I visited a builder of bagging lines today. They want to buy a palletizing robot arm with a bag gripper, on its own stand, to put at the end of the lines they sell. Their customers now stack cement and feed sacks by hand. They expect to take 300 a year.

The arm must carry 110 kg, gripper included, at 2.4 m from its turning axis. Sacks weigh up to 50 kg and are 350 to 400 mm wide, 100 to 160 mm thick and up to 750 mm long. They arrive lying across rollers at 90 mm pitch, with 40 mm gaps between them. The rate is 400 sacks an hour.

Pallets stand on conveyors to either side, so the arm has to turn through at least 290°. Between 1.3 and 2.0 m from the axis it must set sacks down with their undersides 500 to 2,000 mm above the floor, level within half a degree. Each sack may need turning by 250° either way.

Their cell drawings fix the arm's mounting face at 1,200 mm above the floor, with eight M24 bolts on an 800 mm circle, in pairs 15° apart about the diagonals. The stand's floor plates must fit within 1.8 × 1.4 m. The tool face follows ISO 9409-1-125-6-M10, because they also fit grippers of their own. Site hoists lift 1.2 t.

The halls are dusty, at 5 to 40 °C. There is 400 V, 24 V and air at 6 bar; the control cabinet stands apart. A sack must stay held if the air fails and the arm must stay up if the power fails. ISO 10218-1 applies, including mechanical stops on the main axes.

We build handling machinery. Our mill cannot take anything as tall as the stand, and we have no permanent moulds for large parts.

**Design reasoning**

The payload is already spent before I start. A 50 kg sack leaves 60 kg for the gripper, with no reserve. The cycle is 3600/400 = 9 s. Two swings of about 1.2 s, 3.3 s for four lifts and lowerings, and two grips of 0.6 s add up to about 7 s.

**Four driven axes, and a wrist that levels itself**

A sack moves in three directions and turns about the vertical, so four driven axes are enough. A six-axis arm would add two motors near the wrist only to keep the sack flat. I use a shoulder 260 mm ahead of the turning axis, a lower arm of 945, an upper arm of 1,025 and a tool axis 220 ahead of the wrist. The controller keeps the arms at least 25° from straight, and there the reach is 260 + 1,970 × cos 12.5° + 220 = 2,403 mm.

The elbow could carry its own motor and reducer. They weigh about 81 kg, which at 945 mm adds 750 N m to the shoulder. So both drives sit at the shoulder, and a 400 mm crank and a drive rod tilt the upper arm. With estimated masses, the lower arm then holds 245 kg × 9.81 × 0.945 = 2.3 kN m, plus 0.5 for itself. A 22 N m motor through 200:1 gives about 3.7 kN m after losses, with 7 kN m at peak. The upper arm needs about 1.8 kN m from an equal drive. At 4,000 rpm they turn at 120°/s; I hold the lower arm to 110. A 35 N m brake in each motor holds 7 kN m when power fails.

Axis 1 has the same motor on a hollow 150:1 reducer, for 2.7 kN m rated and 6 peak. The loaded arm's inertia is about 1,200 kg m², so the peak gives 5 rad/s² and a quarter turn takes just over a second. Axis 4 has a 1.3 kW motor and 51:1. Its rated 230 N m turns roughly 9 kg m² of gripper and sack, which reach 400°/s in about 0.3 s.

The drive rod sees its worst force where the parallelogram folds to 25°: 7,000 / (0.4 × sin 25°) = 41 kN. Its 22208 spherical roller bearings have a static rating of about 90 kN. A further spherical roller bearing between crank and lower arm steadies both hubs. Elbow and wrist turn on opposed taper rollers.

Two links and a triangular rocker keep the wrist level. The front rocker leg stands at 40°, so its lever is 300 × sin 20° = 103 mm at both ends of axis 3. The static wrist moment of 0.33 kN m puts 3.2 kN in the upper link; I allow 10 kN for a swing. The lower link is bowed to pass the motor flange, and the upper one's shank is raised to pass the elbow fork.

**Iron where it twists, aluminium where it travels**

With no permanent moulds, sand casting suits the hollow parts at 300 a year. Base, turning frame, lower arm, crank, drive rod and upper arm are ductile iron. The lower arm is a cored box with 16 mm walls, and a 16 mm web closes it at the fork's root, because a swing with full load twists it. The harness passes through an 82 × 52 mm way in that web. The upper arm has 12 mm walls. Rocker, links and wrist housing are A356 in T6. All need draft and pads for machining, and the hollow ones need cores that can be held. Pivot pins, journals and sleeves are turned from 42CrMo4 and ground.

The stand is welded from S235: four legs of 120 × 6 tube, two rings of rails, gussets and floor strips. It is too tall for the mill, so the top plate and top rails are welded first, then faced at the corners, bored and tapped. Welding on the legs pulls this head slightly, so a ground stainless shim under each foot brings the four seats within 0.1 mm.

**Getting under the sack**

Suction leaks on dusty paper, and side clamps squeeze a soft sack out of shape. I lift from below. Two claws of ten 14 mm stainless fingers at 90 mm pitch swing in between the rollers, with 13 mm free on each side in a 40 mm gap. Shut, they leave about 450 mm for the sack's width. A guided cylinder presses a plate down from above and covers sacks 87 to 187 mm thick.

Each claw has a 63 × 80 cylinder on a 117 mm lever. At 6 bar it gives 1,870 N × 0.117 × cos 20° = 205 N m at both ends of the stroke. I estimate that a 50 kg sack under the presser asks for 140 N m in the fastest swing. Piloted check valves trap the air if supply fails. Slotted aluminium beams and hollow 30 × 8 claw shafts keep the gripper at an estimated 60 kg.

**Where the arm must stop**

A 45 mm steel pin under the frame meets a lug on the base at about 166° either way. It is meant to bend in a crash and be replaced. Axes 2 and 3 meet four steel-backed NBR buffers on the frame, just outside their ranges. At the front, 7,000 N m over 150 mm is 47 kN. Two more buffers on the lower arm catch the parallelogram where it folds and where it opens.

**Cables, assembly and service**

Plugs and air enter a sealed stainless box behind the base, which also holds the resolver and brake boards. The harness lies in the base as one loose turn, which bends as axis 1 swings. It then climbs through the hollow reducer and runs inside both arms. Past the wrist a hose arches to a bought rotary union with slip ring. Without that, ±300° at the tool would wind up the hose.

The arm is built on a bench stand: reducer and base under the frame, then lower arm and crank between the cheeks with their reducers and motors, upper arm, drive rod, wrist, links and harness. Two M20 eyebolts lift it onto the stand, and the gripper goes on last. The harness can be reached from below, through a 280 mm opening whose 340 mm hatch comes out through the stand's 400 mm hole. Oil rooms have fill and drain plugs, and the large pivots have grease nipples.

**Against the brief**

- 110 kg at 2.4 m: met in reach, at 2,403 mm with the wrist at shoulder height, and in holding torque by estimated masses, 2.8 kN m of 3.7. The castings' fatigue strength isn't shown and has still to be worked out. The 60 kg gripper has to be weighed, since any excess comes off the sack.
- Sack sizes and rollers: met, if the gaps between the rollers are free to about 60 mm below the sack, where the finger tips swing through; the buyer has yet to confirm that. There is 880 mm between the claw arms for the length.
- 400 sacks an hour: about 7 s planned against 9 s, to be tested.
- Turning 290°: met, 330°. Sack turned 250° either way: met, 300°.
- Undersides from 500 to 2,000 mm at 1.3 to 2.0 m: met in reach at all four corners, allowing 550 mm from tool face to open finger tips. The tips swing below the sack as they let go, so it drops the last 60 mm or so. Beside a sack already laid, the claws must open above it, and the drop grows by that sack's thickness, to 160 + 60 = 220 mm at most. The arm reaches high enough for this at both upper corners: the farther one takes 1,830 mm from shoulder to wrist, of 1,923. How the sacks land is to be tested, and the buyer must be asked whether they may drop so far. At 2.0 m the lowest underside is about 380 mm, so a pallet standing on the floor is out of reach there.
- Level within 0.5°: to be tested. The links bend under load. I expect up to 0.16° where sacks are handled and 0.4° in one far corner of the range.
- Mounting face, bolt circle and tool face: met, at 1,200 mm, with eight M24 on 800 mm in pairs 15° apart, and six M10 on 125 mm.
- Floor plates: met, 1,560 × 1,230 mm within 1.8 × 1.4 m.
- 1.2 t hoist: met. The whole weighs about 1,475 kg, but the arm is lifted alone, at an estimated 925 kg; 10% more would still pass.
- Dust and temperature: to be tested. The arm's pivots, the oil rooms and the box are sealed. The wrist's steel-in-aluminium fits last to 75 °C; the housing's running temperature is to be measured.
- Air failure: the valves hold the claws; how long is to be tested. Power failure: met by brakes on all four axes; those of axes 2 and 3 hold 7 kN m each, against about 2.8 and 1.8.
- Supplies: met. The motors take 400 V, brakes, valves and boards 24 V, and the cylinders 6 bar, all plugged in at the box.
- ISO 10218-1 stops: fitted and to be tested on axis 1, not met on axes 2 and 3. With the brakes on, I expect the buffers to stop a full-speed run-in. If a brake also fails, they cover only about 90% of full speed on axis 2 and 64% on axis 3. The standard allows the stops no help from the brakes, so before release these axes need larger buffers and stop blocks, which may cost range only where the 2.4 m reach and the four corners above don't need it. The model still has the smaller buffers and stop blocks. A prototype must then run into all its stops at full load and speed with the brakes held open, before the first arm is delivered. The rest of the standard, such as the stop circuit in the cabinet, isn't covered here and has to be assessed together with the controller.

design.py (build123d, millimetres) builds the pieces and their assembly, and ends with product, the parts list, where each made piece names the folder of its shop programs. Its other words: bodies: what moves as one, the first standing still; joins: how the copies of a body hold; joints: a tree, each at 0 in the pose drawn; loops: pins that close a linkage; couples: gears, screws, belts and cables; order: each copy with the way it comes from, and how far; show: about six seconds of the product at work; stands: false if it is held, hung or bolted down; mounted: what a wall, door or bench holds; yearly: how many are made in a year; spec: the ratings, loads, sizes and flows of such a product; drives: what moves each axis; tools: tool points with their payload; harnesses: wires and cables with their ends, holds and runs, cut to length. Part 1 of 5:

FILE: design.py
"""Four-axis palletizing robot, 110 kg at 2.4 m, on a welded pedestal, with a claw gripper for sacks."""

import math
from functools import cache

from build123d import *


# ---- Skeleton: x forward, y to the robot's left, z up from the base face
PEDESTAL_H = 1200
SHOULDER = (260, 742.5)
LOWER_L, UPPER_L, CRANK_L = 945, 1025, 400
ROCKER_LEG, REAR_LEG_ANGLE, FRONT_LEG_ANGLE = 300, 152, 40
AXIS4_X, FLANGE_Z = 220, -251.5
A1, A2, A3 = 90, 51, 20
RANGE_1, RANGE_2, RANGE_3, RANGE_4 = (-165, 165), (-40, 85), (-20, 120), (-300, 300)


def polar(radius, angle, about=(0, 0)):
    return about[0] + radius * math.cos(math.radians(angle)), about[1] + radius * math.sin(math.radians(angle))


def circle_of(diameter, count, first=0):
    return [polar(diameter / 2, first + 360 * k / count) for k in range(count)]


def grid_of(du, dv):
    return [(u * du / 2, v * dv / 2) for u in (-1, 1) for v in (-1, 1)]


def rectangle(u0, u1, v0, v1, radius=0):
    return [(u0, v0, radius), (u1, v0, radius), (u1, v1, radius), (u0, v1, radius)]


REAR_LEG, FRONT_LEG = polar(ROCKER_LEG, REAR_LEG_ANGLE), polar(ROCKER_LEG, FRONT_LEG_ANGLE)
LINK_FOOT = polar(ROCKER_LEG, REAR_LEG_ANGLE, SHOULDER)

# ---- Workshop sizes. An outline is a list of corners (u, v, radius); a turned piece is a start and steps (diameter, up to z)
PITCH = {3: 0.5, 4: 0.7, 5: 0.8, 6: 1, 8: 1.25, 10: 1.5, 12: 1.75, 16: 2, 20: 2.5, 24: 3}
CLEAR = {3: 3.2, 4: 4.5, 5: 5.5, 6: 6.6, 8: 9, 10: 11, 12: 13.5, 16: 17.5, 20: 24, 24: 26}
LEAD_IN, DRAFT = 0.8, 2
TIGHT, SNUG, SLIP = 0.04, 0.03, 0.05  # interference of ground pins in H7 bores and of pressed bearing rings; play of spigots
LIGHT = 0.02  # interference of sleeves and journals that a nut draws home
WARM = 0.06  # interference of steel in aluminium, which is warmed for fitting; it lasts to 75 C at the top of H7
GAUGE_D, GAUGE_DEPTH = 8, 8  # each axis stands at zero when a gauge enters the H7 holes of both its links
NIPPLE = 6  # thread of the grease nipples
TAPPED = {"box": (8, 18), "swing case": (12, 27), "base cover": (6, 12), "earth": (6, 12), "hub": (16, 27), "motor 1": (12, 19), "cheek": (12, 22), "buffer": (8, 18), "clamp plate": (6, 14),
          "motor": (12, 24), "cover": (4, 12), "wrist case": (8, 22), "mast": (6, 15), "eyebolt": (20, 32)}  # size and depth in the castings
SINK, SPOT = 2.24, {8: (14, 9), 10: (18, 11)}  # countersinks for ISO 10642, counterbores for ISO 4762
CORD, SQUEEZED, CONE = 3, 2.4, 3  # O-rings, free and fitted; the slope of taper races
O_RINGS = {"swing carrier": 200, "swing case": 359, "shoulder carrier": 205, "shoulder case": 230}

# ---- Pedestal
# The weldment is too tall for the mill, so its head (top plate and top rails) is welded first, and then faced, bored and tapped
TOP_SIDE, TOP_T, TOP_HOLE = 800, 30, 400
TOP_PLATE = rectangle(-TOP_SIDE / 2, TOP_SIDE / 2, -TOP_SIDE / 2, TOP_SIDE / 2, 20)
LAND_AT, LAND_R = 185, 40  # a square at each corner is faced, as deep as a shim is thick
SHIM, SHIM_T = rectangle(356, 430, -82, 82, 6), 2.5  # one under each sole, ground to bring the finished pedestal's four lands within 0.1
LEG, LEG_AT, TUBE_WALL, TUBE_R = 120, 325, 6, 12
MID_RAIL, MID_RAIL_Z = 100, 490
FLOOR_T, GUSSET_T = 20, 12
LEG_L, RAIL_L = PEDESTAL_H - TOP_T - FLOOR_T, 2 * LEG_AT - LEG
GUSSET = [(0, 0), (190, 0), (190, 20), (15, 490), (0, 490)]
RUNNER_L, STRIP_W, TOE_L, ANCHOR_X = 1560, 180, 200, 690
TIE_L = 2 * LEG_AT - STRIP_W
VENT_D = 8

# ---- Base: x to its front
SKIRT_Z, FOOT_Z, BASE_TOP, BASE_SEAT, BASE_CEILING = 20, 52, 235, 229, 190
BASE_SKIN = [(0, SKIRT_Z), (352, SKIRT_Z), (320, 172, 14), (188, 188, 8), (186, BASE_TOP), (0, BASE_TOP)]
BASE_ROOM = [(0, -30), (324, -30), (328, SKIRT_Z), (298, 152, 20), (160, 162, 12), (158, BASE_CEILING, 8), (47, BASE_CEILING, 4), (47, 240), (44, 280), (0, 280)]
FOOT_ANGLES = (45, 135, 225, 315)
FOOT = [(250, -125), (385, -125, 30), (452, -58, 40), (452, 58, 40), (385, 125, 30), (250, 125)]
FOOT_PAD = rectangle(358, 428, -78, 78, 25)
BUTTRESS = (rectangle(240, 382, -116, 116, 14), rectangle(240, 324, -112, 112, 14), 169)
FOOT_POCKET = (rectangle(340, 480, -92, 92, 24), rectangle(306, 480, -96, 96, 24), 190)
FOOT_NOTCH, FOOT_NOTCH_DEPTH = rectangle(446, 470, -11, 11, 4), 24
BOLT_R, BOLT_SPREAD, BOLT_SPOT = 400, (-7.5, 7.5), (50, 2.5)
BASE_BOLTS = [polar(BOLT_R, a + half) for a in FOOT_ANGLES for half in BOLT_SPREAD]
JACK, JACKS = 16, [polar(437, a + half) for a in FOOT_ANGLES for half in (-3, 3)]  # threads for the screws that raise a foot off its shim
SKIRT_DRAIN = (10, 8)  # a notch at each side lets water off the cover
GUIDES, GUIDE_D, GUIDE_DEPTH = [polar(BOLT_R, a) for a in FOOT_ANGLES[::2]], 25, 13
GUIDE_SLEEVE, GUIDE_BORE = [-12, (GUIDE_D + TIGHT, 0), (GUIDE_D - SLIP, SHIM_T + 12)], 13
GUIDE_FLOAT = 3  # the second seat is this much longer toward the first, for the shrinkage of the welded pedestal
DUCT_X, DUCT_L, DUCT_FLOOR, DUCT_ROOF, DUCT_TOP = -385, 170, 45, 148, 184
DUCT, DUCT_WAY = [(-153, SKIRT_Z), (153, SKIRT_Z), (147, DUCT_TOP, 12), (-147, DUCT_TOP, 12)], rectangle(-105, 105, DUCT_FLOOR, DUCT_ROOF, 20)
BOX_SCREWS = [(y, z) for y in (-125, 125) for z in (55, 150)]
STOP_LUG, STOP_LUG_TOP = rectangle(-348, -258, -51, 51, 10), 262
STOP_LUG_ROOM = rectangle(-329, -277, -31, 31, 12)
RIM_PADS = range(-135, 136, 15)
RIM_PAD, RIM_PAD_TOP = rectangle(255, 304, -22, 22, 8), 183
GAUGE_1, GAUGE_NOSE = (-246, 0), rectangle(-275, -229, -18, 18, 8)  # a plain pin drops through the frame's rear lug into this nose of the stop lug
BASE_PLUG, PLUG_DEPTH = (192, 212), 15
DRAIN_X, DRAIN_D, DRAIN_DEPTH = 64, 8, 129  # the drain opens between the cable tube and the carrier
CARRIER1_D, CARRIER1_SCREWS, CARRIER1_SPOT = 320, circle_of(250, 12, 15), (28, 1.5)
TUBE_D, TUBE_BORE, TUBE_Z = 110, 100, (204, 442)
CABLE_TUBE = [TUBE_Z[0], (TUBE_D + 2 * TIGHT, BASE_SEAT), (TUBE_D, TUBE_Z[1])]
# A bush rounds each mouth of the cable way. Its twelve fingers snap 0.7 deep behind the seat, and still 0.5 at -25 C
BUSH_SEAT, BUSH_GROOVE, BUSH_SPOT = (101, 12), (103, 6), (116, 2)
CABLE_BUSH, CABLE_BUSH_BORE, CABLE_BUSH_R = [-17, (BUSH_SEAT[0] + 1.4, -BUSH_SEAT[1] - 0.3), (BUSH_SEAT[0] - 0.2, 0), (112, 9)], 84, (6, 2)
BUSH_SKIRT_BORE, BUSH_RAMP, BUSH_FINGERS, BUSH_SLIT = 98, (100, 4), 12, 5
BASE_COVER, BASE_COVER_T, BASE_COVER_SCREWS = [(*p, 20) for p in circle_of(700, 16)], 2, circle_of(678, 8, 22.5)  # the harness coils on it
HATCH_D, HATCH_OPENING, HATCH_STUDS = 340, 280, circle_of(312, 6)  # it comes off through the top plate, to inspect and change the harness
BASE_EARTH, BASE_EARTH_SPOT = (-368, 130), (24, 1.5)  # on top of the duct
BASE_CLAMP_SPOT, CLAMP_WASHER = (14, 1), (6.7, 11, 1)

# ---- Connector box, in the base's coordinates
BOX_T, BOX_R, BOX_REAR, BOX_HALF, BOX_Z, BOX_LIP = 2, 2, -647, 150, (25, 184), 20
BOX_FLOOR = BOX_Z[0] + BOX_T
BOX_END, BOX_END_T = [(-BOX_HALF, BOX_Z[0], BOX_R + BOX_T), (BOX_HALF, BOX_Z[0], BOX_R + BOX_T), (BOX_HALF, BOX_Z[1]), (-BOX_HALF, BOX_Z[1])], 4
BOX_INSIDE, TRUNK_Z = (BOX_REAR + BOX_END_T, DUCT_X - BOX_END_T), 100
BOX_INLET, BOX_OUTLET = rectangle(-40, 40, TRUNK_Z - 28, TRUNK_Z + 28, 12), rectangle(-118, 118, 52, 160, 8)
GLAND, GLAND_SCREWS, SEAL_WASHER = (130, 40, 16), [(-54, 22), (54, 22)], (8.7, 14, 1)  # one half of the inlet's seal
INLET_SCREWS = [(y, TRUNK_Z + way * z) for way in (1, -1) for y, z in GLAND_SCREWS]
LID_SCREWS = [(x, y * (BOX_HALF + 11)) for x in (-620, -412) for y in (-1, 1)]
LID = rectangle(BOX_REAR - 40, DUCT_X - 1, -BOX_HALF - BOX_LIP, BOX_HALF + BOX_LIP, 6)
LID_T = 4  # stiff enough to press its gasket between the screws
GASKET_T, GASKET_FITTED, GASKET_WINDOW = 3, 2, rectangle(BOX_REAR + 12, DUCT_X - 14, 10 - BOX_HALF, BOX_HALF - 10, 6)
LID_GASKET = [(max(x, BOX_REAR - 4), y, r) for x, y, r in LID]
LID_Z = BOX_Z[1] + GASKET_FITTED
CLINCH_HOLE, STANDOFF_HOLE, SOCKET_IN, BUTTON_IN = 6.4, 4.2, 16, 28
PLATE_T, PLATE, PLATE_SCREWS = 4, rectangle(-140, 140, 33, 179, 6), [(y, z) for y in (-128, 0, 128) for z in (42, 170)]
PANEL_X = BOX_REAR - GASKET_FITTED - PLATE_T
POWER_AT, SIGNAL_AT, TOOL_AT, AIR_AT = (0, 90), (95, 125), (-98, 138), (-98, 105)
BUTTONS = [(y, 140) for y in (54, 18, -18, -54)]  # brake release of axes 1 to 4, each sunk in a guard collar
POWER_HOLE, POWER_SCREWS = (86, 35), grid_of(103, 32)  # Han 16B bulkhead housing
EARTH_AT, STRAP_AT, STUD_HOLE, EARTH_LUG_T, LOCK_WASHER = (-490, -45), (-455, 125), 6, 0.8, (6.4, 11, 0.7)
SOCKET_HOLES = [(SIGNAL_AT, 25), (TOOL_AT, 16), (AIR_AT, 16), *[(at, 16) for at in BUTTONS]]
BOARD_T, STANDOFF_H = 1.6, 10
MEASURING_AT, MEASURING_SIZE, MEASURING_HOLES = (-530, 92), (130, 90), grid_of(120, 80)
BRAKE_AT, BRAKE_SIZE, BRAKE_HOLES = (-500, -105), (100, 60), grid_of(90, 50)
RESOLVER_NETS, BRAKE_AMPS = [("EXCP", "EXCN", f"SIN{k}P", f"SIN{k}N", f"COS{k}P", f"COS{k}N", "SHIELD") for k in (1, 2, 3, 4)], (1, 1, 1, 0.5)
STANDOFFS = [(at[0] + u, at[1] + v) for at, holes in ((MEASURING_AT, MEASURING_HOLES), (BRAKE_AT, BRAKE_HOLES)) for u, v in holes]
BATTERY_AT, BATTERY_EARS = (-425, 100), (-34, 34)
BATTERY_SCREWS = [(BATTERY_AT[0], BATTERY_AT[1] + v) for v in BATTERY_EARS]

# ---- Turning frame
RING_Z, RING_SEAT, DRUM_TOP, DECK_Z, MOTOR1_Z = 297, 322, 432, 455, 435
FRAME_RING = [(0, RING_Z), (230, RING_Z), (230, 350, 8), (208, 354, 6), (206, 425, 12), (85, DRUM_TOP - 3), (82, DRUM_TOP), (0, DRUM_TOP)]
GEAR_ROOM = [(0, 235), (186, 245), (186, RING_SEAT - 4), (174, RING_SEAT - 4), (174, 404, 10), (58, 404), (58, DRUM_TOP), (76, DRUM_TOP), (76, 470), (0, 474)]
CHEEK_IN, CHEEK_OUT, CHEEK_SEAT, CHEEK_PAD_R = 164, 214, 218, 166
RIGHT_CHEEK = [(5, 411, 14), (382, 411, 16), (442, 690, 200), (442, 924, 180), (50, 924, 40), (-5, 962, 50), (-92, 892, 55), (8, 690, 300)]
LEFT_CHEEK = [(95, 411, 14), (382, 411, 16), (442, 690, 200), (442, 924, 180), (78, 924, 180), (78, 680, 100), (112, 590, 150)]
CHEEK_GAP = rectangle(-CHEEK_IN, CHEEK_IN, DECK_Z, 1010, 16)
CHEEK_WINDOW = (232, 492, 140, 54)
CHEEK_RIB, CHEEK_RIB_W = [(250, 650), (446, 650, 6), (446, 928, 184), (250, 928)], 32
# The arm is craned by two M20 eyebolts (DIN 580, 1200 kg each), which come out before it runs. It hangs level with axis 2 at 30 and axis 3 at 70 degrees.
LIFT_BOSS, LIFT_BOSS_W, LIFT_Z = rectangle(SHOULDER[0] - 24, SHOULDER[0] + 24, 905, 946.2), 46, 942
EYEBOLTS = [(SHOULDER[0], way * (CHEEK_IN + LIFT_BOSS_W / 2)) for way in (-1, 1)]
GAUGE_LUG, GAUGE_LUG_HALF, GAUGE_LUG_H = [(-262, RING_Z + 2, 3), (-220, RING_Z + 2), (-220, 344), (-262, 324, 4)], 16, 40
DECK_LIP, DECK_LIP_HALF = rectangle(345, 372, DECK_Z - 10, DECK_Z + 33, 4), 42
NOSE, NOSE_HALF = [(180, 345, 12), (340, 345, 14), (372, 440, 12), (180, 440, 12)], 62
NOSE_RECESS, NOSE_RECESS_DEPTH = rectangle(220, 332, 368, 406, 12), 36
MOTOR1_AT, MOTOR1_PAD, SPIGOT_DEPTH = polar(195, 122), 176, 6
LOBE = [(-206, 0), (-2, 0), (-8, 262, 45), (-199, 262, 45)]
LOBE_Z, PINION_ROOM = (344, 431), (100, 367)
STOP_BLOCK_X, STOP_BLOCK_Y, STOP_BLOCK_Z, STOP_BLOCK_ROOT = 338, 66, 571, 20
STOP_BLOCK = [(STOP_BLOCK_X, DECK_Z - 5), (384, DECK_Z - 5), (454, 548, 8), (454, STOP_BLOCK_Z, 2), (364, STOP_BLOCK_Z, 3), (364, 604, 3), (STOP_BLOCK_X, 604, 2)]
STOP_BLOCK_POCKET = [(358, 474, 6), (377, 474, 6), (427, 544, 6), (358, 544, 6)]
BUFFER_Y = 114
FRAME_BUFFERS, REAR_BUFFERS = [(410, way * BUFFER_Y) for way in (-1, 1)], [(way * BUFFER_Y, 560) for way in (-1, 1)]  # on top of the blocks and behind them
GAUGE_R, GAUGE_2, GAUGE_3 = 190, 230, 251  # from the shoulder
CASE1_D, CASE1_FLANGE, CASE1_SCREWS = 380, 275, circle_of(410, 16, 11.25)
TUBE_SEAL = (TUBE_D, 130, 12)
FILLER_AT, FILLER_BOSS = (-140, 0), 32
STOP_X, STOP_Z, STOP_BOSS, STOP_D = 300, 341, 62, 45
STOP_PIN = [-115, (STOP_D - SLIP, DECK_Z - STOP_Z), (53, DECK_Z - STOP_Z + 8)]  # it bends to take up a crash; a bent one is cut off under its boss and drawn out upward
STOP_SCREW, STOP_SCREW_AT, STOP_PULLER = (8, 8), (STOP_X, 387), (8, 16)
FRAME_CLAMP_X, BASE_CLAMP_X = 118, -368  # the base's clamp hangs under the duct's roof, screwed from above
CLAMP_PLATE, CLAMP_PLATE_T, CLAMP_PLATE_SCREWS = rectangle(100, 136, -62, 62, 6), 6, [(FRAME_CLAMP_X, -50), (FRAME_CLAMP_X, 50)]

# ---- Shoulder drives: sizes along the axis count from the robot's middle plane
HUB_FACE, HUB_SEAT, HUB_R = 120, 114, 126
CARRIER_D, CARRIER_HEADS, CARRIER_SCREWS = 222, 230, circle_of(176, 12, 15)
CASE_D, CASE_FLANGE_D, CASE_FLANGE, CASE_SCREWS = 284, 325, 236, circle_of(302, 16, 11.25)
CASE_SEAT_DEPTH, PILOT_D, PILOT_DEPTH = 34, 240, 8
ADAPTER_RIM, ADAPTER_DISC, ADAPTER_H, ADAPTER_HALF = 14, 58, 134, 91
ADAPTER_SPOT = (20, 1.5)  # under the cheek screws, which are of class 12.9
ADAPTER_SKIN = [(0, 0), (167, 0), (166.5, ADAPTER_RIM + ADAPTER_SPOT[1]), (133, ADAPTER_RIM + ADAPTER_SPOT[1], 4), (131, ADAPTER_DISC, 8), (0, ADAPTER_DISC)]
ADAPTER_ROOM = [(0, -40), (110, -40), (113, -3), (113, 40, 10), (62, 42, 10), (62, 105, 8), (52, 115, 8), (52, 140), (49, 170), (0, 170)]
ADAPTER_PLUGS, ADAPTER_PLUG_DEPTH, PLUG_THREAD = [(0, -107), (0, 107)], 25, (16, 1.5)
LEVEL_AT, LEVEL_SINK, LEVEL_DEPTH, LEVEL_PLUG_L = (52, 84), 3, 76, 10  # the oil level plug in the side of the neck
MOTOR_Y = CASE_FLANGE + ADAPTER_H

# ---- Servo motors: z from the flange face; their insides
MAIN_MOTOR = dict(side=174, length=230, flange=20, cover=24, spigot=114.3, screws=circle_of(200, 4, 45), screw=12, shaft=35, shaft_l=50, key=(10, 8, 36),
                  stator=(150, 92, 26, 130), front=(35, 72, 17), rear=(25, 52, 15), brake=(130, 30), o_ring=122, seal=(35, 52, 7))
WRIST_MOTOR = dict(side=126, length=180, flange=12, cover=18, spigot=110, screws=circle_of(145, 4, 45), screw=8, shaft=20, shaft_l=36, key=(6, 6, 25),
                   stator=(108, 62, 22, 98), front=(20, 47, 14), rear=(15, 35, 11), brake=(90, 24), o_ring=114, seal=(20, 35, 7))
SPIGOT_L, FRONT_BEARING_Z = 4, 4  # the shaft seal sits in the spigot, its lip toward the reducer
MAIN_SOCKETS = ((-19, -110, 186), (19, -107, 186))
WRIST_SOCKETS = ((-85, 16, 118), (-85, -16, 120))
MAIN_PLUG_BLOCK, WRIST_PLUG_BLOCK = (rectangle(-34, 34, -96, -80, 3), 166), (rectangle(-100, -58, -29, 29, 4), 132)
SWING_PINION, SHOULDER_PINION, WRIST_PINION = [-63, (74.5, -34), (55, -8)], [-165, (42, -130), (38, -62), (55, -8)], [-57, (22, -40), (34, -6)]
PINION_SCREW, PINION_SCREW_Z = 6, -21

# ---- Lower arm: x from the shoulder to the elbow. Rows are (x, y0, y1, z0, z1)
LOWER_ROWS = [(0, -60, 116, -122, 122), (130, -60, 116, -124, 82), (200, -64, 116, -122, 62), (340, -106, 116, -119, 52), (480, -114, 116, -116, 50),
              (640, -122, 124, -106, 50), (800, -133, 133, -84, 56), (LOWER_L, -135, 135, -63, 63)]
LOWER_RIDGE, LOWER_CORNER, LOWER_WALL = 25, 24, 16
LOWER_RIGHT, HUB_SLOT = -64, (-28, 75, 135)
FORK_IN, FORK_OUT, FORK_R = 92, 140, 66
FORK_GAP = [(625, -165, 20), (760, -70, 60), (770, 10, 60), (620, 120, 20), (1050, 120, 20), (1050, -165, 20)]
LOWER_WINDOW = rectangle(430, 650, -66, 0, 22)
LOWER_HOLLOW, MOUTH_L = (152, 715), 90
HUB_MOUTH_X, HUB_MOUTH = 100, rectangle(-20, 68, -88, 42, 16)
FORK_MOUTH_X, FORK_MOUTH = 702, rectangle(-FORK_IN, FORK_IN, -66, 24, 16)
FORK_WEB_X, FORK_WEB_WAY, FORK_WEB_BLEND = 730, rectangle(0, 82, -54, -2, 25), 4
LOWER_BUFFER, TAIL_BUFFER_AT, LOWER_BUFFER_THREAD = (305, -62, 58), (570, 0, 54), (8, 26)
LOWER_CLAMPS, LOWER_CLAMP_Y = [(335, -34), (675, -28)], (96, 118, 130)  # inner seat, outer seats
DRESS_THREAD, LOWER_DRESS = 8, [(255, -50), (255, -18)]  # threads in the arms' sides, for the user's equipment
CRANK_BEARING, CRANK_SEAT, CRANK_THROAT = (50, 90, 28), 30, 80  # BS2-2210; its outer ring slides in the seat, 2 off the floor

# ---- Crank and drive rod
CRANK_ROWS = [(-CRANK_L, -56, 58, -49, 49), (-330, -62, 57, -66, 30), (-270, -90, 20, -80, 17), (-200, -114, -64, -94, 18), (-140, -116, -76, -106, 52),
              (-70, -116, -76, -117, 98), (0, -116, -76, -121, 121)]
CRANK_IN, CRANK_CORNER = -72, 12
GATE_FLAT = 220  # where the gate is milled off the stop lug
CRANK_STUB, STUB_SEAT = [-105, (50 + 2 * TIGHT, CRANK_IN), (58, LOWER_RIGHT), (50 + SNUG / 2, LOWER_RIGHT + CRANK_BEARING[2])], 34
CLEVIS_IN, CLEVIS_OUT, CLEVIS_R = 31, 62, 54
CRANK_GAP = [(-490, -120, 10), (-310, -120, 10), (-310, -12, 30), (-240, 17, 10), (-240, 90, 10), (-490, 90, 10)]
ROD_EYE_R, ROD_HALF, ROD_SHANK_HALF = 53, 28, 21
ROD_SHANK = [(0, -38), (130, -25, 300), (LOWER_L - 130, -25, 300), (LOWER_L, -38), (LOWER_L, 38), (LOWER_L - 130, 25, 300), (130, 25, 300), (0, 38)]
ROD_BEARING, WIDE_SEAL, PIVOT_SEAL = (40, 80, 23), (50, 80, 10), (50, 68, 10)  # 22208
CIRCLIP, CIRCLIP_GROOVE = (72, 83.5, 2.5), 2.65  # DIN 472 for a bore of 80
PIN_D, TRACK_D, ROD_SEAT = 55, PIVOT_SEAL[0], ROD_HALF + ROD_BEARING[2] / 2  # the seals' tracks pass freely through the seats
ROD_PIN = [-67, (64, -CLEVIS_OUT), (PIN_D + TIGHT, -CLEVIS_IN), (TRACK_D, -11.5), (40, 59), (32.5, 63), (35, 72)]
ROD_SLEEVE, SLEEVE_BORE = [11.5, (TRACK_D, CLEVIS_IN), (PIN_D + LIGHT, CLEVIS_OUT + 1)], 40.01
PULLER = (16, 22)

# ---- Upper arm: x from the elbow to the wrist
UPPER_ROWS = [(-CRANK_L, -58, 58, -49, 49), (-300, -59, 59, -32, 66), (-150, -62, 62, -14, 126), (0, -62, 62, -8, 152), (150, -62, 62, 6, 152),
              (300, -62, 62, 12, 138), (550, -62, 62, -3, 108), (800, -62, 62, -25, 78), (UPPER_L, -58, 58, -49, 50)]
UPPER_CORNER, UPPER_WALL, UPPER_HOLLOW = 20, 12, (-260, 965)
TAIL_GAP = [(-490, -90, 10), (-130, -90, 10), (-325, 15, 30), (-325, 110, 10), (-490, 110, 10)]
ELBOW_HALF, ELBOW_R, ELBOW_TUBE_R, TIE_HOLE = 88, 58, 24, 20
ELBOW_BOSS_IN, ELBOW_THROAT = 40, (68, 34)
ELBOW_WEB, ELBOW_WEB_HALF = [(-170, 30, 10), (0, -62, 54), (230, 40, 10), (0, 56, 40)], 67
UPPER_WINDOWS = [(55, 92, 190, 40, 0), (600, 50, 120, 42, -6), (850, 20, 110, 38, -6)]
TOP_WINDOW = (770, 140, 50)
ELBOW_WAY, WRIST_WAY = rectangle(-110, 330, -38, 38, 25), rectangle(745, 945, -34, 34, 25)
UPPER_CLAMPS, UPPER_CLAMP_Y = [(430, 66), (692, 38)], (46, 64)
TIP_HALF, TIP_R = 62, 54
UPPER_DRESS = {-1: [(257, 71), (257, 109), (723, 21), (723, 59)], 1: [(181, 65), (181, 103), (247, 40), (247, 65), (247, 103)]}  # right and left

# ---- Elbow: a tie rod draws two hollow journals in until a dial gauge finds no play, and ring nuts centre the arm
# Each cone is pressed onto its journal on the bench, and goes in with it through the fork and the seal
ELBOW_BEARING, ELBOW_SEAL, ELBOW_SEAT, ELBOW_SEAL_DEPTH = (45, 75, 20), (75, 90, 8), 58, 9  # 32009
ELBOW_TRACK = ELBOW_SEAL[0] - 2 * SLIP  # within h11, and free in the fork's bore
JOURNAL_D, JOURNAL_FLOOR, JOURNAL_BORE = 75, 100, 42
ELBOW_JOURNAL = [59, (45 + LIGHT, 78), (55, 80), (ELBOW_TRACK, ELBOW_HALF), (72, FORK_IN), (JOURNAL_D + LIGHT, 136), (71.5, 141), (75, 155)]
ROCKER_JOURNAL = [*ELBOW_JOURNAL, (70, 173), (60, 215), (51.5, 219), (55, 230), (TRACK_D, 242)]
ROCKER_JOURNAL_FLOOR = 146
TIE_ROD, TIE_THREAD = [-ROCKER_JOURNAL_FLOOR - 25, (16, JOURNAL_FLOOR + 25)], 35
ELBOW_CAP, ELBOW_CAP_BORE, ELBOW_CAP_SCREWS = [142, (106, 159), (76, 161)], (99, ELBOW_JOURNAL[-1][1]), circle_of(57, 2)
JOURNAL_PLUG, SIGN_SCREWS = [212, (JOURNAL_BORE + 2 * TIGHT, ROCKER_JOURNAL[-1][1]), (48, 274)], [(-12, 0), (12, 0)]
SIGN, SIGN_T, SIGN_THREAD = rectangle(-265, 32, -38, 172, 5), 6, (5, 12)
LOCKNUTS = {"KM5": (25, 1.5, 38, 7), "KM7": (35, 1.5, 52, 8), "KM11": (55, 2, 75, 11), "KM15": (75, 2, 98, 13)}  # ISO 2982

# ---- Levelling linkage
ROCKER_Y, HOST_HALF, HOST_R, ROCKER_HUB_R, ROCKER_WEB_HALF = -192, 28, 42, 66, 19
ROCKER = [(0, -52, 40), (FRONT_LEG[0] + 72, FRONT_LEG[1] + 26, 20), (REAR_LEG[0] - 76, REAR_LEG[1] + 12, 20)]
ROCKER_WINDOW = [(-2, 42, 70), (172, 165, 14), (-190, 127, 14)]
ROCKER_BEARING, ROCKER_SEAL, ROCKER_THROAT = (60, 85, 17), (70, 85, 8), 79  # 32912, a pair back to back
ROCKER_SEATS = (19, 26)  # from the outer and the inner face
ROCKER_SPACER = [0, (66, 2 * HOST_HALF - sum(ROCKER_SEATS))]  # ground to the length that preloads the pair
ROCKER_RING, ROCKER_RING_SCREWS = [-1.5, (ROCKER_BEARING[1] - 2 * SLIP, 0), (126, 6), (90, 23)], circle_of(111, 4, 45)
ROCKER_NUT_ROOM = (79, 11)
EYE_R, EYE_HALF, EYE_OFFSET, EYE_SEAT, EYE_THROAT, LINK_HALF, LINK_RECESS = 50, 18, 26, 30, 52, 14, 5
LINK_BEARING = (30, 62, 23.8)  # 3206
LINK_COLLAR = EYE_OFFSET + EYE_HALF - EYE_SEAT
LINK_PIN = [-65, (25, -57), (22.5, -53), (30 + TIGHT, 0), (40, LINK_COLLAR), (30, 35), (22.5, 38.5), (25, 46)]
LINK_COVER, LINK_COVER_BORE, LINK_COVER_SCREWS = [-6.2, (62 - SLIP, 0), (90, 6)], (EYE_THROAT, 3), circle_of(76, 3, 90)
LINK_COVER_DIMPLE = (8, 1)
# While the front buffers are squeezed, the lower link's bow passes over the motor flange, and the upper link's raised shank over the elbow fork
LOWER_LINK = [(0, -38), (190, 42, 250), (LOWER_L - 190, 42, 250), (LOWER_L, -38), (LOWER_L, 42), (LOWER_L - 200, 104, 400), (200, 104, 400), (0, 42)]
LOWER_LINK_RECESS = [(70, 10, 8), (188, 56, 250), (LOWER_L - 188, 56, 250), (LOWER_L - 70, 10, 8), (LOWER_L - 70, 48, 8), (LOWER_L - 202, 90, 380), (202, 90, 380), (70, 48, 8)]
UPPER_LINK = [(0, -30), (120, -5, 300), (UPPER_L - 120, -5, 300), (UPPER_L, -30), (UPPER_L, 44), (UPPER_L - 120, 37, 300), (120, 37, 300), (0, 44)]
UPPER_LINK_RECESS = rectangle(75, UPPER_L - 75, 6, 26, 8)
LOWER_LINK_COVERS, UPPER_LINK_COVERS = (-1, -1), (1, -1)  # the side to which each eye's cover faces

# ---- Wrist: from its pivot
EAR_IN, EAR_OUT, EAR_FACE, EAR_R = 70, 108, 115, 55
POST_FACE, POST_SEAT, POST_NUT_ROOM = 112, 40, (48, 6)  # the post's boss and its sunk nut stay clear of the upper arm, which passes them at the end of axis 3
POST_BACK = POST_FACE - POST_SEAT - POST_NUT_ROOM[1]
POST_PIN = [-POST_SEAT - 9, (25, -POST_SEAT - 1), (22.5, 3 - POST_SEAT), *LINK_PIN[3:]]
RIGHT_EAR = [(-48, -20, 20), (35, -158, 50), (135, -184, 40), (296, -184, 14), (296, -100, 200), (264, 205, 14), (200, 215, 14), (105, 5, 40), (0, 48, 20)]
LEFT_EAR = [(-48, -20, 20), (35, -158, 50), (135, -184, 40), (240, -184, 14), (240, -140, 14), (135, -115, 60), (25, 48, 20)]
BOWL_Z = -187
BOWL = [(0, BOWL_Z), (112, BOWL_Z), (120, -160, 30), (120, -138, 8), (0, -132)]
SHELF_Z, SHELF_T = -136, 12
SHELF = rectangle(47, 135, SHELF_Z - SHELF_T, SHELF_Z, 3)
WRIST_CLAMP_X, STAY_R = 61, 128
STAY_LUG, STAY_LUG_H = [(AXIS4_X + 95, -40), (AXIS4_X + STAY_R + 24, 0, 14), (AXIS4_X + 95, 40)], 36
WRIST_BEARING, WRIST_SEAT, WRIST_THROAT, NUT_ROOM = (40, 68, 19), 31, 61, (72, 17)  # 32008; throat and spacer leave its cage free
# The locknut clamps sleeve, cones, spacer, thrust ring and the housing's right ear against the shaft's head.
EAR_BOSS_IN, THRUST_FACE, THRUST_SPOT = EAR_IN - 4, 68, 70
WRIST_SHAFT = [-120, (86, -EAR_FACE), (PIN_D + WARM, -THRUST_FACE - 1), (40, 97), (32.5, 101), (35, 110)]
THRUST_RING = [50, (TRACK_D, TIP_HALF), (66, THRUST_FACE)]
WRIST_SLEEVE, WRIST_SLEEVE_BORE = [50, (TRACK_D, EAR_BOSS_IN), (PIN_D + WARM, 100)], 40.03
WRIST_SPACER = [-WRIST_SEAT, (46, WRIST_SEAT)]  # the cones slide on and are clamped against it; ground to the length that preloads them
WRIST_CAP, WRIST_CAP_BORE = [105, (NUT_ROOM[0] + 2 * TIGHT, EAR_FACE), (86, 120)], (62, EAR_FACE)
CASE4_D, CASE4_FLANGE, CASE4_SCREWS, MOTOR4_Z = 170, -203, circle_of(187, 8, 22.5), -135
CASE4_SEAT, MOTOR4_WELL = 20, rectangle(-66, 66, -66, 66, 22)
CARRIER4_D, CARRIER4_Z, CARRIER4_SCREWS = 120, -226, circle_of(100, 6, 15)
CARRIER4_DOWEL_ANGLE, CARRIER4_PIN = 45, (8, 20)
CARRIER4_DOWEL = polar(50, CARRIER4_DOWEL_ANGLE)
DOWEL_SLOT, DOWEL_SLOT_DEPTH = (10, 8.03), 11  # the spigot centres the flange; the dowel stands in a radial slot and sets only its angle
GAUGE_4, FLANGE_GAUGE_Z = (AXIS4_X, -100), 14
TOOL_FLANGE, TOOL_RECESS, TOOL_SCREWS, TOOL_DOWEL = [0, (160, 29.5)], (80, 8), circle_of(125, 6, 30), polar(62.5, 0)  # ISO 9409-1-125-6-M10
TOOL_FLANGE_HOLE, TOOL_THREAD, DOWEL_SEAT = 40, (10, 18.5), (10, 10)
MAST = [(205, 40, 8), (400, 40, 30), (432, 140, 20), (432, 185, 8), (372, 185, 8), (372, 130, 20), (340, 85, 20), (205, 85, 8)]
MAST_T, MAST_SCREWS, MAST_CLAMP = 8, [(220, 62), (255, 62)], (402, 168)

# ---- Cable clamps (bore, width, length, height, height of the bore, screw spacing)
# Each folds round the harness on the bench and goes in with it. Its screws pass the wall and the lower jaw, and draw the upper jaw down.
ARM_CLAMP, TRUNK_CLAMP, HOSE_CLAMP = (17, 46, 20, 34, 19, 32), (31, 66, 30, 70, DUCT_ROOF - TRUNK_Z, 48), (19, 48, 30, 36, 20, 34)
# Wear rings on the arch of the tool hose: bore, outside and length; their spacing along it; (place from the wrist pivot, heading, rise) of each
WEAR_RING, WEAR_PITCH = (21.8, 38, 32), 178
WEAR_RING_AT = [((416, -116, 340), -63, 61), ((484, -247, 410), -63, -17), ((521, -329, 272), -134, -87), ((492, -290, 103), 124, -64)]
CLAMP_PAD, CLAMP_SLIT, CLAMP_HINGE = (60, 26), 1, 1

# ---- Buffers on steel backs, and the lugs that meet them just beyond both limits of axes 2 and 3
BUFFER, ARM_BUFFER, BUFFER_HOLE, BUFFER_RIM, BUFFER_BACK_T = (80, 90, 40), (52, 42, 37), 16, 2, 8
BUFFER_CELL, BUFFER_CELLS = 10, [(22 * u, 26 * v) for u in (-1, 0, 1) for v in (-1, 0, 1) if u or v]  # room for the rubber to bulge into
# Where the parallelogram opens, the upper arm's tail and the rod's eye land on the lower arm's back 1 degree past the limit, and 4 more squeeze the rubber by half.
TAIL_BUFFER, TAIL_BACK, TAIL_BACK_SCREWS = (100, 130, 44), rectangle(-96, 52, -67, 67, 8), [(0, 0), (-82, -25), (-82, 25)]
TAIL_CELLS = [(26 * u, 23 * v) for u in range(-1, 2) for v in range(-2, 3) if u or v]
STOP_2, STOP_3 = RANGE_2[1] + 2, RANGE_3[1] + 1
REAR_STOP_2, REAR_STOP_3 = RANGE_2[0] - 2, RANGE_3[0] - 1
BUFFER_DROP = SHOULDER[1] - STOP_BLOCK_Z - BUFFER_BACK_T - BUFFER[2]
BUFFER_AHEAD = STOP_BLOCK_X - SHOULDER[0] - BUFFER_BACK_T - BUFFER[2]
LOWER_STOP = [(104, -BUFFER_DROP - 2, 6), (194, -BUFFER_DROP - 2, 6), (194, -78, 6), (130, -74, 6), (104, -108, 6)]  # from the shoulder, with the arm at that stop
LOWER_TAIL, LOWER_TAIL_WEB = rectangle(-14, BUFFER_AHEAD + 1, -210, -148, 6), [(BUFFER_AHEAD - 4, -100, 6), (BUFFER_AHEAD - 4, -203, 6), (-22, -203, 6), (-80, -80, 6)]
LUG_Y, TAIL_WEB_Y = 158, 116
CRANK_STOP, CRANK_TAIL = [(70, -50, 23), (GATE_FLAT + 4, -34, 20)], [(0, -118, 23), (-205, -92, 19)]  # height, rear edge, half width

# ---- Rotary union and outrigger: from the flange face
UNION_H, UNION_LUG_Z, OUTRIGGER_ANGLE, OUTRIGGER_T = 65, -12, -45, 8
STAY_AT = polar(STAY_R, -OUTRIGGER_ANGLE)
OUTRIGGER_END, OUTRIGGER_R, OUTRIGGER_TOP, OUTRIGGER_CLAMP_Z, OUTRIGGER_HALF = 355, 12, 170, 150, 30
OUTRIGGER = [(OUTRIGGER_END - OUTRIGGER_R, -OUTRIGGER_HALF), (OUTRIGGER_END - OUTRIGGER_R, OUTRIGGER_HALF), (190, OUTRIGGER_HALF, 40), (92, 124, 16), (58, 90, 16), (100, 35, 20), (100, -OUTRIGGER_HALF, 8)]
OUTRIGGER_SCREWS, UNION_PORTS = [(118, 0), (150, 0)], ((165, -13, 45), (165, 13, 45))
STAY, STAY_BUSH, STAY_HOLE = [UNION_LUG_Z - 15, (18, BOWL_Z - FLANGE_Z)], (17.5, 31, 12), 30  # the rubber bush takes only the union's drag and lets it float

# ---- Gripper: from the flange face, the finger rows along y
MOUNT, MOUNT_R, MOUNT_T, MOUNT_PILOT, MOUNT_SINK = (290, 220), 15, 20, 60, 7
BEAM_X, BEAM_W, BEAM_H, BEAM_L, SLOT_PITCH = 105, 80, 40, 830, 40
BEAM_TOP = -UNION_H - MOUNT_T
BEAM_BOTTOM = BEAM_TOP - BEAM_H
SLOTS = (BEAM_X - SLOT_PITCH / 2, BEAM_X + SLOT_PITCH / 2)
T_SLOT = [(4.1, 0), (4.1, 4.5), (10, 4.5), (10, 7.5), (5, 12.5)]  # slot 8: half widths and depths
BEAM_CORE, BEAM_THREAD, BEAM_CELL = 6.8, 24, [(7.5, -17.5), (7.5, -11), (13, -5.5), (13, 5.5), (7.5, 11), (7.5, 17.5)]
BEAM_VOIDS = [BEAM_CELL + [(-u, -v) for u, v in BEAM_CELL], *[rectangle(u - 2.5, u + 2.5, v - 2.5, v + 2.5) for u, v in grid_of(BEAM_W - 10, BEAM_H - 10)]]  # the light profile
MOUNT_WINDOWS = [rectangle(x - 22, x + 22, -62, 62, 15) for x in (-110, 110)]
MOUNT_SCREWS = [(s * x, y) for s in (-1, 1) for x in SLOTS for y in (-90, 90)]
END_T = 15
END_SIDE = [(135, -215, 20), (175, -300, 20), (295, -300, 34), (295, -228, 30), (150, BEAM_TOP, 8)]
END_PLATE = END_SIDE + [(-x, z, r) for x, z, r in END_SIDE[::-1]]
END_WINDOW = [(-205, -190, 10), (205, -190, 10), (140, -128, 20), (-140, -128, 20)]
END_SCREWS = [(s * x, BEAM_TOP - BEAM_H / 2) for s in (-1, 1) for x in SLOTS]
CLAW_AT, CLAW_OPEN, CLAW_SWING = (235, -260), 45, 40  # shut, the claws take a sack 450 wide
SHAFT_D, SHAFT_L, KEY, BLOCK_PITCH, INSERT_R, LOCK_SCREW_Z = 30, 940, (8, 7, 28), 85, 20, 21.5
SHAFT_WALL = 8  # hollow shafts keep the gripper at 60 kg, which leaves 50 for the sack
SHAFT_PLUG = [-12, (SHAFT_D - 2 * SHAFT_WALL + 2 * TIGHT, 0), (SHAFT_D - 2, 3)]
KEY_DEPTH, KEYWAY_TOP, HUB_BORE, KEY_ANGLE = 4, 18.3, 30.02, 180  # DIN 6885; with the claw shut the seats lie where the cylinder bends the shaft least
BLOCK_SCREWS = [(way * CLAW_AT[0] + u * BLOCK_PITCH / 2, CLAW_AT[1]) for way in (-1, 1) for u in (-1, 1)]
BAR_X, BAR, BAR_L, CLAW_ARM_T = 90, 35, 896, 20
BAR_SLOT, TENON = (32, 8), (31.98, 9)  # each end of the bar sits in a slot across its arm, which takes the fingers' torque
CLAW_ARM, CLAW_ARM_Y = [(-34, -36, 32), (40, -36, 60), (BAR_X + 30, -20, 10), (BAR_X + 30, 20, 10), (40, 36, 60), (-34, 36, 32)], BAR_L / 2 - BAR_SLOT[1] + CLAW_ARM_T
BAR_SCREWS, BAR_THREAD = [(BAR_X, -9), (BAR_X, 9)], (8, 25)
FINGERS, FINGER_PITCH, FINGER_D, FINGER_R, FINGER_BEND = 10, 90, 14, 32, 180 - CLAW_OPEN - CLAW_SWING
FINGER_ROOT, FINGER_KNEE, FINGER_TINE, FINGER_TIP, FINGER_HOLE = 70, 240, 180, 2, FINGER_D + 0.03
FINGER_Y = [(k - (FINGERS - 1) / 2) * FINGER_PITCH for k in range(FINGERS)]
FINGER_PIN = 5  # through bar and finger
LEVER_L, LEVER_T, LEVER_Y, CLEVIS_PIN_D = 117, 20, -170, 12
# The lever's slit hub is pinched onto the shaft, so its key has no play to hammer in; alone, the key would bear 67 MPa in use and 99 at stall
LEVER_HUB, LEVER_HALF, LEVER_STEP, LEVER_SLIT, LEVER_SCREW_X, LEVER_KEY = 40, 24, 27, 2, -25, (*KEY[:2], 50)
LEVER = [(-35, -LEVER_HALF, 3), (20, -LEVER_HALF, 60), (LEVER_L + 14, -12, 12), (LEVER_L + 14, 12, 12), (20, LEVER_HALF, 60), (-35, LEVER_HALF, 3)]
CYLINDER_TILT = 7
LEVER_ANGLE = 90 + CYLINDER_TILT + CLAW_SWING / 2
LEVER_KEY_ANGLE = KEY_ANGLE - CLAW_OPEN - LEVER_ANGLE
KEY_Y, LEVER_KEY_Y = [way * (CLAW_ARM_Y - CLAW_ARM_T / 2) for way in (-1, 1)], LEVER_Y + (LEVER_T - LEVER_HUB) / 2
KEYSEATS = [*[(y, KEY[2]) for y in KEY_Y], (LEVER_KEY_Y, LEVER_KEY[2])]
LEVER_PIN = polar(LEVER_L, LEVER_ANGLE, CLAW_AT)
CYLINDER_L = (LEVER_PIN[0] + BEAM_X) / math.cos(math.radians(CYLINDER_TILT))
CYLINDER_PIN = polar(-CYLINDER_L, CYLINDER_TILT, LEVER_PIN)
# At 6 bar a claw is held shut with 205 N m; a 50 kg sack under the presser asks 140 in the fastest swing.
CLAW_BORE, CLAW_ROD, CLAW_STROKE, BARREL, BARREL_X, PISTON_X, PISTON_L = 63, 20, 80, 75, (42, 182), 56, 18
SWITCH, SWITCH_SUNK, SWITCH_Y, SWITCH_X = (26, 5, 7), 5, -24, [PISTON_X + PISTON_L / 2 + s for s in (0, CLAW_STROKE)]  # over the piston, open and shut
CYLINDER_PORTS, CHECK_VALVE, PORT_Z, FORK_HALF = (86, 162), (16, 24, 20), 49, 18

CLEVIS_PIN = (-23, (11.95, -19.3), (9, -18.15), (11.95, FORK_HALF), (17, 21))
# A hanger is tabbed and welded into the middle of its foot, so the cylinder pushes between four screws and across the slots
HANGER_T, HANGER_TAB, HANGER_FOOT, HANGER_FOOT_SCREWS = 8, 24, (64, 72), grid_of(SLOT_PITCH, 48)
HANGER_DROP = BEAM_BOTTOM - HANGER_T - CYLINDER_PIN[1]
HANGER_SIDE = [(15, -16, 14), (25, HANGER_DROP, 0), (HANGER_TAB / 2, HANGER_DROP, 0), (HANGER_TAB / 2, HANGER_DROP + HANGER_T - 2, 0)]
HANGER = HANGER_SIDE + [(-x, z, r) for x, z, r in HANGER_SIDE[::-1]]
BRIDGE, BRIDGE_T, BRIDGE_SCREWS, PRESS_SCREWS = (200, 130), 8, grid_of(2 * SLOTS[0], 90), grid_of(30, 104)
PRESS_Z, PRESS_BODY, PRESS_FACE, PRESS_STROKE = BEAM_BOTTOM - BRIDGE_T, 144, 166, 100
PRESS_PLATE, PRESS_PLATE_T, PRESS_SWITCH_Z = (220, 460), 6, -20  # it holds down sacks 90 to 180 thick
PRESS_SECTION, PRESS_PORTS, PRESS_PORT_Z, BRIDGE_HOLE = (54, 122), (-10, 10), 30, 44
VALVE_Y, JUNCTION_Y, UNIT_EAR, VALVE, JUNCTION = 330, -310, 8, (80, 48, 3), (60, 42, 1)
# The sensor looks down between two fingers, beside the pressure plate, and meets any sack over 330 wide and 190 long
SENSOR_AT, SENSOR, SENSOR_TAB, SENSOR_TAB_T = (160, -FINGER_PITCH), (-35, (18, 0), (24, 4), (17, 20)), rectangle(70, 178, -18, 18, 6), 4


# ---- Sketches and features
UP, DOWN, CUT = (Align.CENTER, Align.CENTER, Align.MIN), (Align.CENTER, Align.CENTER, Align.MAX), Mode.SUBTRACT


def level(z, way=1, at=(0, 0)):
    """The plane at a height, facing up or down."""
    return Plane((*at, z), x_dir=(1, 0, 0), z_dir=(0, 0, way))


def flank(y, way=-1, at=(0, 0)):
    """The upright plane at y through (x, z), facing right (-1) or left (1)."""
    return Plane((at[0], y, at[1]), x_dir=(-way, 0, 0), z_dir=(0, way, 0))


def front(x, way=1, at=(0, 0)):
    """The upright plane at x through (y, z), facing forward or back."""
    return Plane((x, *at), x_dir=(0, way, 0), z_dir=(way, 0, 0))


def outline(corners, plane=Plane.XY):
    """A sketch of straight sides and round corners."""
    points, turns = [Vector(c[0], c[1]) for c in corners], []
    for k, (corner, p) in enumerate(zip(corners, points)):
        radius = corner[2] if len(corner) > 2 else 0
        a, b = (points[k - 1] - p).normalized(), (points[(k + 1) % len(points)] - p).normalized()
        half = math.radians(a.get_angle(b)) / 2
        turns.append([p + a * radius / math.tan(half), p + (a + b).normalized() * radius * (1 / math.sin(half) - 1), p + b * radius / math.tan(half)] if radius else [p])
    with BuildSketch(plane) as sketch:
        with BuildLine():
            for before, turn in zip(turns[-1:] + turns, turns):
                Line(before[-1], turn[0])
                if len(turn) > 1:
                    ThreePointArc(*turn)
        make_face()
    return sketch.sketch


def slot(plane, u, v, length, width, angle=0):
    with BuildSketch(plane) as sketch:
        with Locations((u, v)):
            SlotOverall(length, width, rotation=angle)
    return sketch.sketch


def polygon(plane, across_flats, sides=6, angle=0, radius=0):
    with BuildSketch(plane) as sketch:
        RegularPolygon(across_flats / 2, sides, major_radius=False, rotation=angle)
        if radius:
            fillet(sketch.vertices(), radius)
    return sketch.sketch


def centred(size, radius=0):
    return rectangle(-size[0] / 2, size[0] / 2, -size[1] / 2, size[1] / 2, radius)


def drill(diameter, depth):
    Cylinder(diameter / 2, depth, align=DOWN, mode=CUT)


def sink(profile):
    """Cuts a turned room (r, z) at each current place."""
    with BuildPart() as room:
        revolve(outline([(0, 0), *profile, (0, profile[-1][1])], Plane.XZ), Axis.Z)
    add(room.part, mode=CUT)


def tap_drill(size, pitch):
    return round(size - pitch + 0.01, 1)


def tap(size, depth, pitch=None):
    """A blind thread, drilled three pitches deeper."""
    pitch = pitch or PITCH[size]
    core = tap_drill(size, pitch) / 2
    sink([(size / 2, 0), (size / 2, -depth), (core, -depth), (core, -depth - 3 * pitch)])


def seat(diameter, depth):
    """A bore with its lead-in."""
    sink([(diameter / 2 + LEAD_IN, 0), (diameter / 2, -LEAD_IN), (diameter / 2, -depth)])


def shaft_profile(steps):
    """(r, z) along a turned piece, with a lead-in at each end and each free shoulder."""
    radii = [0, *(d / 2 for d, _ in steps[1:]), 0]
    relief = [0 < k < len(radii) - 1 and radii[k - 1] > r < radii[k + 1] for k, r in enumerate(radii)]
    points = []
    for k, z in enumerate([steps[0], *(z for _, z in steps[1:])]):
        a, b = radii[k], radii[k + 1]
        if abs(a - b) < 2 * LEAD_IN or relief[k] or relief[k + 1]:
            points += [(a, z), (b, z)]
        else:
            points += [(a, z), (b - LEAD_IN, z), (b, z + LEAD_IN)] if b > a else [(a, z - LEAD_IN), (a - LEAD_IN, z), (b, z)]
    return points


def turn(steps):
    revolve(outline(shaft_profile(steps), Plane.XZ), Axis.Z)


def ring(bore, outside, z0, z1, mode=Mode.ADD):
    revolve(outline(rectangle(bore / 2, outside / 2, z0, z1), Plane.XZ), Axis.Z, mode=mode)


def drafted(sketch, way, height, edge=0, draft=DRAFT):
    """A cast block that narrows from its sketch, with a round far edge."""
    with BuildPart() as block:
        extrude(sketch if sketch.face().normal_at().dot(Vector(way)) > 0 else -sketch.face(), height, taper=draft)
        if edge:
            fillet(block.faces().sort_by(Axis((0, 0, 0), way))[-1].edges(), edge)
    return block.part


def blend(radius):
    """Rounds the seam that the last feature has made with the casting."""
    fillet(edges(Select.NEW), radius)


def barrel(at, radius, y0, y1, parting=None, edge=3):
    """A cast boss across the arm, widest at its parting."""
    parting = (y0 + y1) / 2 if parting is None else parting
    rim = [(at[0] + radius - abs(y - parting) * math.tan(math.radians(1.5)), y, edge * (y != parting)) for y in sorted({y0, min(max(parting, y0), y1), y1})]
    revolve(outline([(at[0], y0), *rim, (at[0], y1)], level(at[1])), Axis((at[0], 0, at[1]), (0, 1, 0)))


def faired(rows, x):
    """The row at x, on curves that pass through the given rows and never overshoot them."""
    rates = [[(v - u) / (b[0] - a[0]) for u, v in zip(a, b)] for a, b in zip(rows, rows[1:])]
    slopes = [rates[0], *([2 * p * q / (p + q) if p * q > 0 else 0 for p, q in zip(a, b)] for a, b in zip(rates, rates[1:])), rates[-1]]
    k = max(i for i in range(len(rows) - 1) if rows[i][0] <= x)
    h = rows[k + 1][0] - rows[k][0]
    t = (x - rows[k][0]) / h
    return [(1 + 2 * t) * (1 - t) ** 2 * a + t * (1 - t) ** 2 * h * p + t * t * (3 - 2 * t) * b + t * t * (t - 1) * h * q
            for a, b, p, q in zip(rows[k], rows[k + 1], slopes[k], slopes[k + 1])]


def sections(rows, corner, ridge=None, wall=0, span=None, count=18):
    """Cross sections of a cast arm, or of the room inside its wall. They are drafted from a ridge at y, or else from z = 0."""
    x0, x1 = span or (rows[0][0], rows[-1][0])
    lean, r, sketches = math.tan(math.radians(DRAFT + 1)), corner - wall, []
    for k in range(count):
        x, y0, y1, z0, z1 = faired(rows, x0 + (x1 - x0) * k / (count - 1))
        y0, y1, z0, z1 = y0 + wall, y1 - wall, z0 + wall, z1 - wall
        if ridge is None:
            corners = [(y0 - z0 * lean, z0, r), (y1 + z0 * lean, z0, r), (y1, 0), (y1 - z1 * lean, z1, r), (y0 + z1 * lean, z1, r), (y0, 0)]
        else:
            a, b = (ridge - y0) * lean, (y1 - ridge) * lean
            corners = [(y0, z0 + a, r), (ridge, z0), (y1, z0 + b, r), (y1, z1 - b, r), (ridge, z1), (y0, z1 - a, r)]
        sketches.append(outline(corners, front(x)))
    return sketches


def gap(corners, y0, y1, edge):
    """The room between the tines of a fork."""
    with BuildPart() as room:
        extrude(outline(corners, flank(y1)), y1 - y0)
        fillet([e for f in room.faces().filter_by(Axis.Y) for e in f.edges()], edge)
    return room.part


# ---- Pedestal
def square_tube(side, length):
    with BuildPart() as tube:
        extrude(outline(centred((side, side), TUBE_R)), length)
        extrude(outline(centred((side - 2 * TUBE_WALL,) * 2, TUBE_R - TUBE_WALL)), length, mode=CUT)
        with Locations(front(side / 2, 1, (0, length / 2))):
            drill(VENT_D, TUBE_WALL)
    return tube.part


def make_leg():
    return square_tube(LEG, LEG_L)


def make_top_rail():
    return square_tube(LEG, RAIL_L)


def make_middle_rail():
    return square_tube(MID_RAIL, RAIL_L)


def flat_plate(corners, thickness, *hole_sets):
    """A plate on z = 0 with sets of through holes (diameter, places)."""
    with BuildPart() as plate:
        extrude(outline(corners), thickness)
        for diameter, places in hole_sets:
            with Locations(*places):
                Hole(diameter / 2)
    return plate.part


def make_top_plate():
    with BuildPart() as plate:
        add(flat_plate(TOP_PLATE, TOP_T, (TOP_HOLE, [(0, 0)]), (24, BASE_BOLTS)))
        with BuildSketch(level(TOP_T)), GridLocations(*[2 * LAND_AT + TOP_SIDE / 2] * 2, 2, 2):
            RectangleRounded(TOP_SIDE / 2, TOP_SIDE / 2, LAND_R)
        extrude(amount=-SHIM_T, mode=CUT)
        with Locations(level(TOP_T - SHIM_T)), Locations(*GUIDES):
            seat(GUIDE_D, GUIDE_DEPTH - 1)
    return plate.part


def make_foot_shim():
    return flat_plate(SHIM, SHIM_T, (CLEAR[24], [polar(BOLT_R, a) for a in (0, *BOLT_SPREAD)]))


def make_gusset():
    return flat_plate(GUSSET, GUSSET_T)


def make_floor_runner():
    return flat_plate(centred((RUNNER_L, STRIP_W)), FLOOR_T, (CLEAR[20], [(-ANCHOR_X, 0), (ANCHOR_X, 0)]))


def make_floor_tie():
    return flat_plate(centred((STRIP_W, TIE_L)), FLOOR_T)


def make_floor_toe():
    return flat_plate(centred((STRIP_W, TOE_L)), FLOOR_T, (CLEAR[20], [(-50, 50), (50, 50)]))


def make_guide_sleeve():
    with BuildPart() as sleeve:
        turn(GUIDE_SLEEVE)
        Hole(GUIDE_BORE / 2)
    return sleeve.part
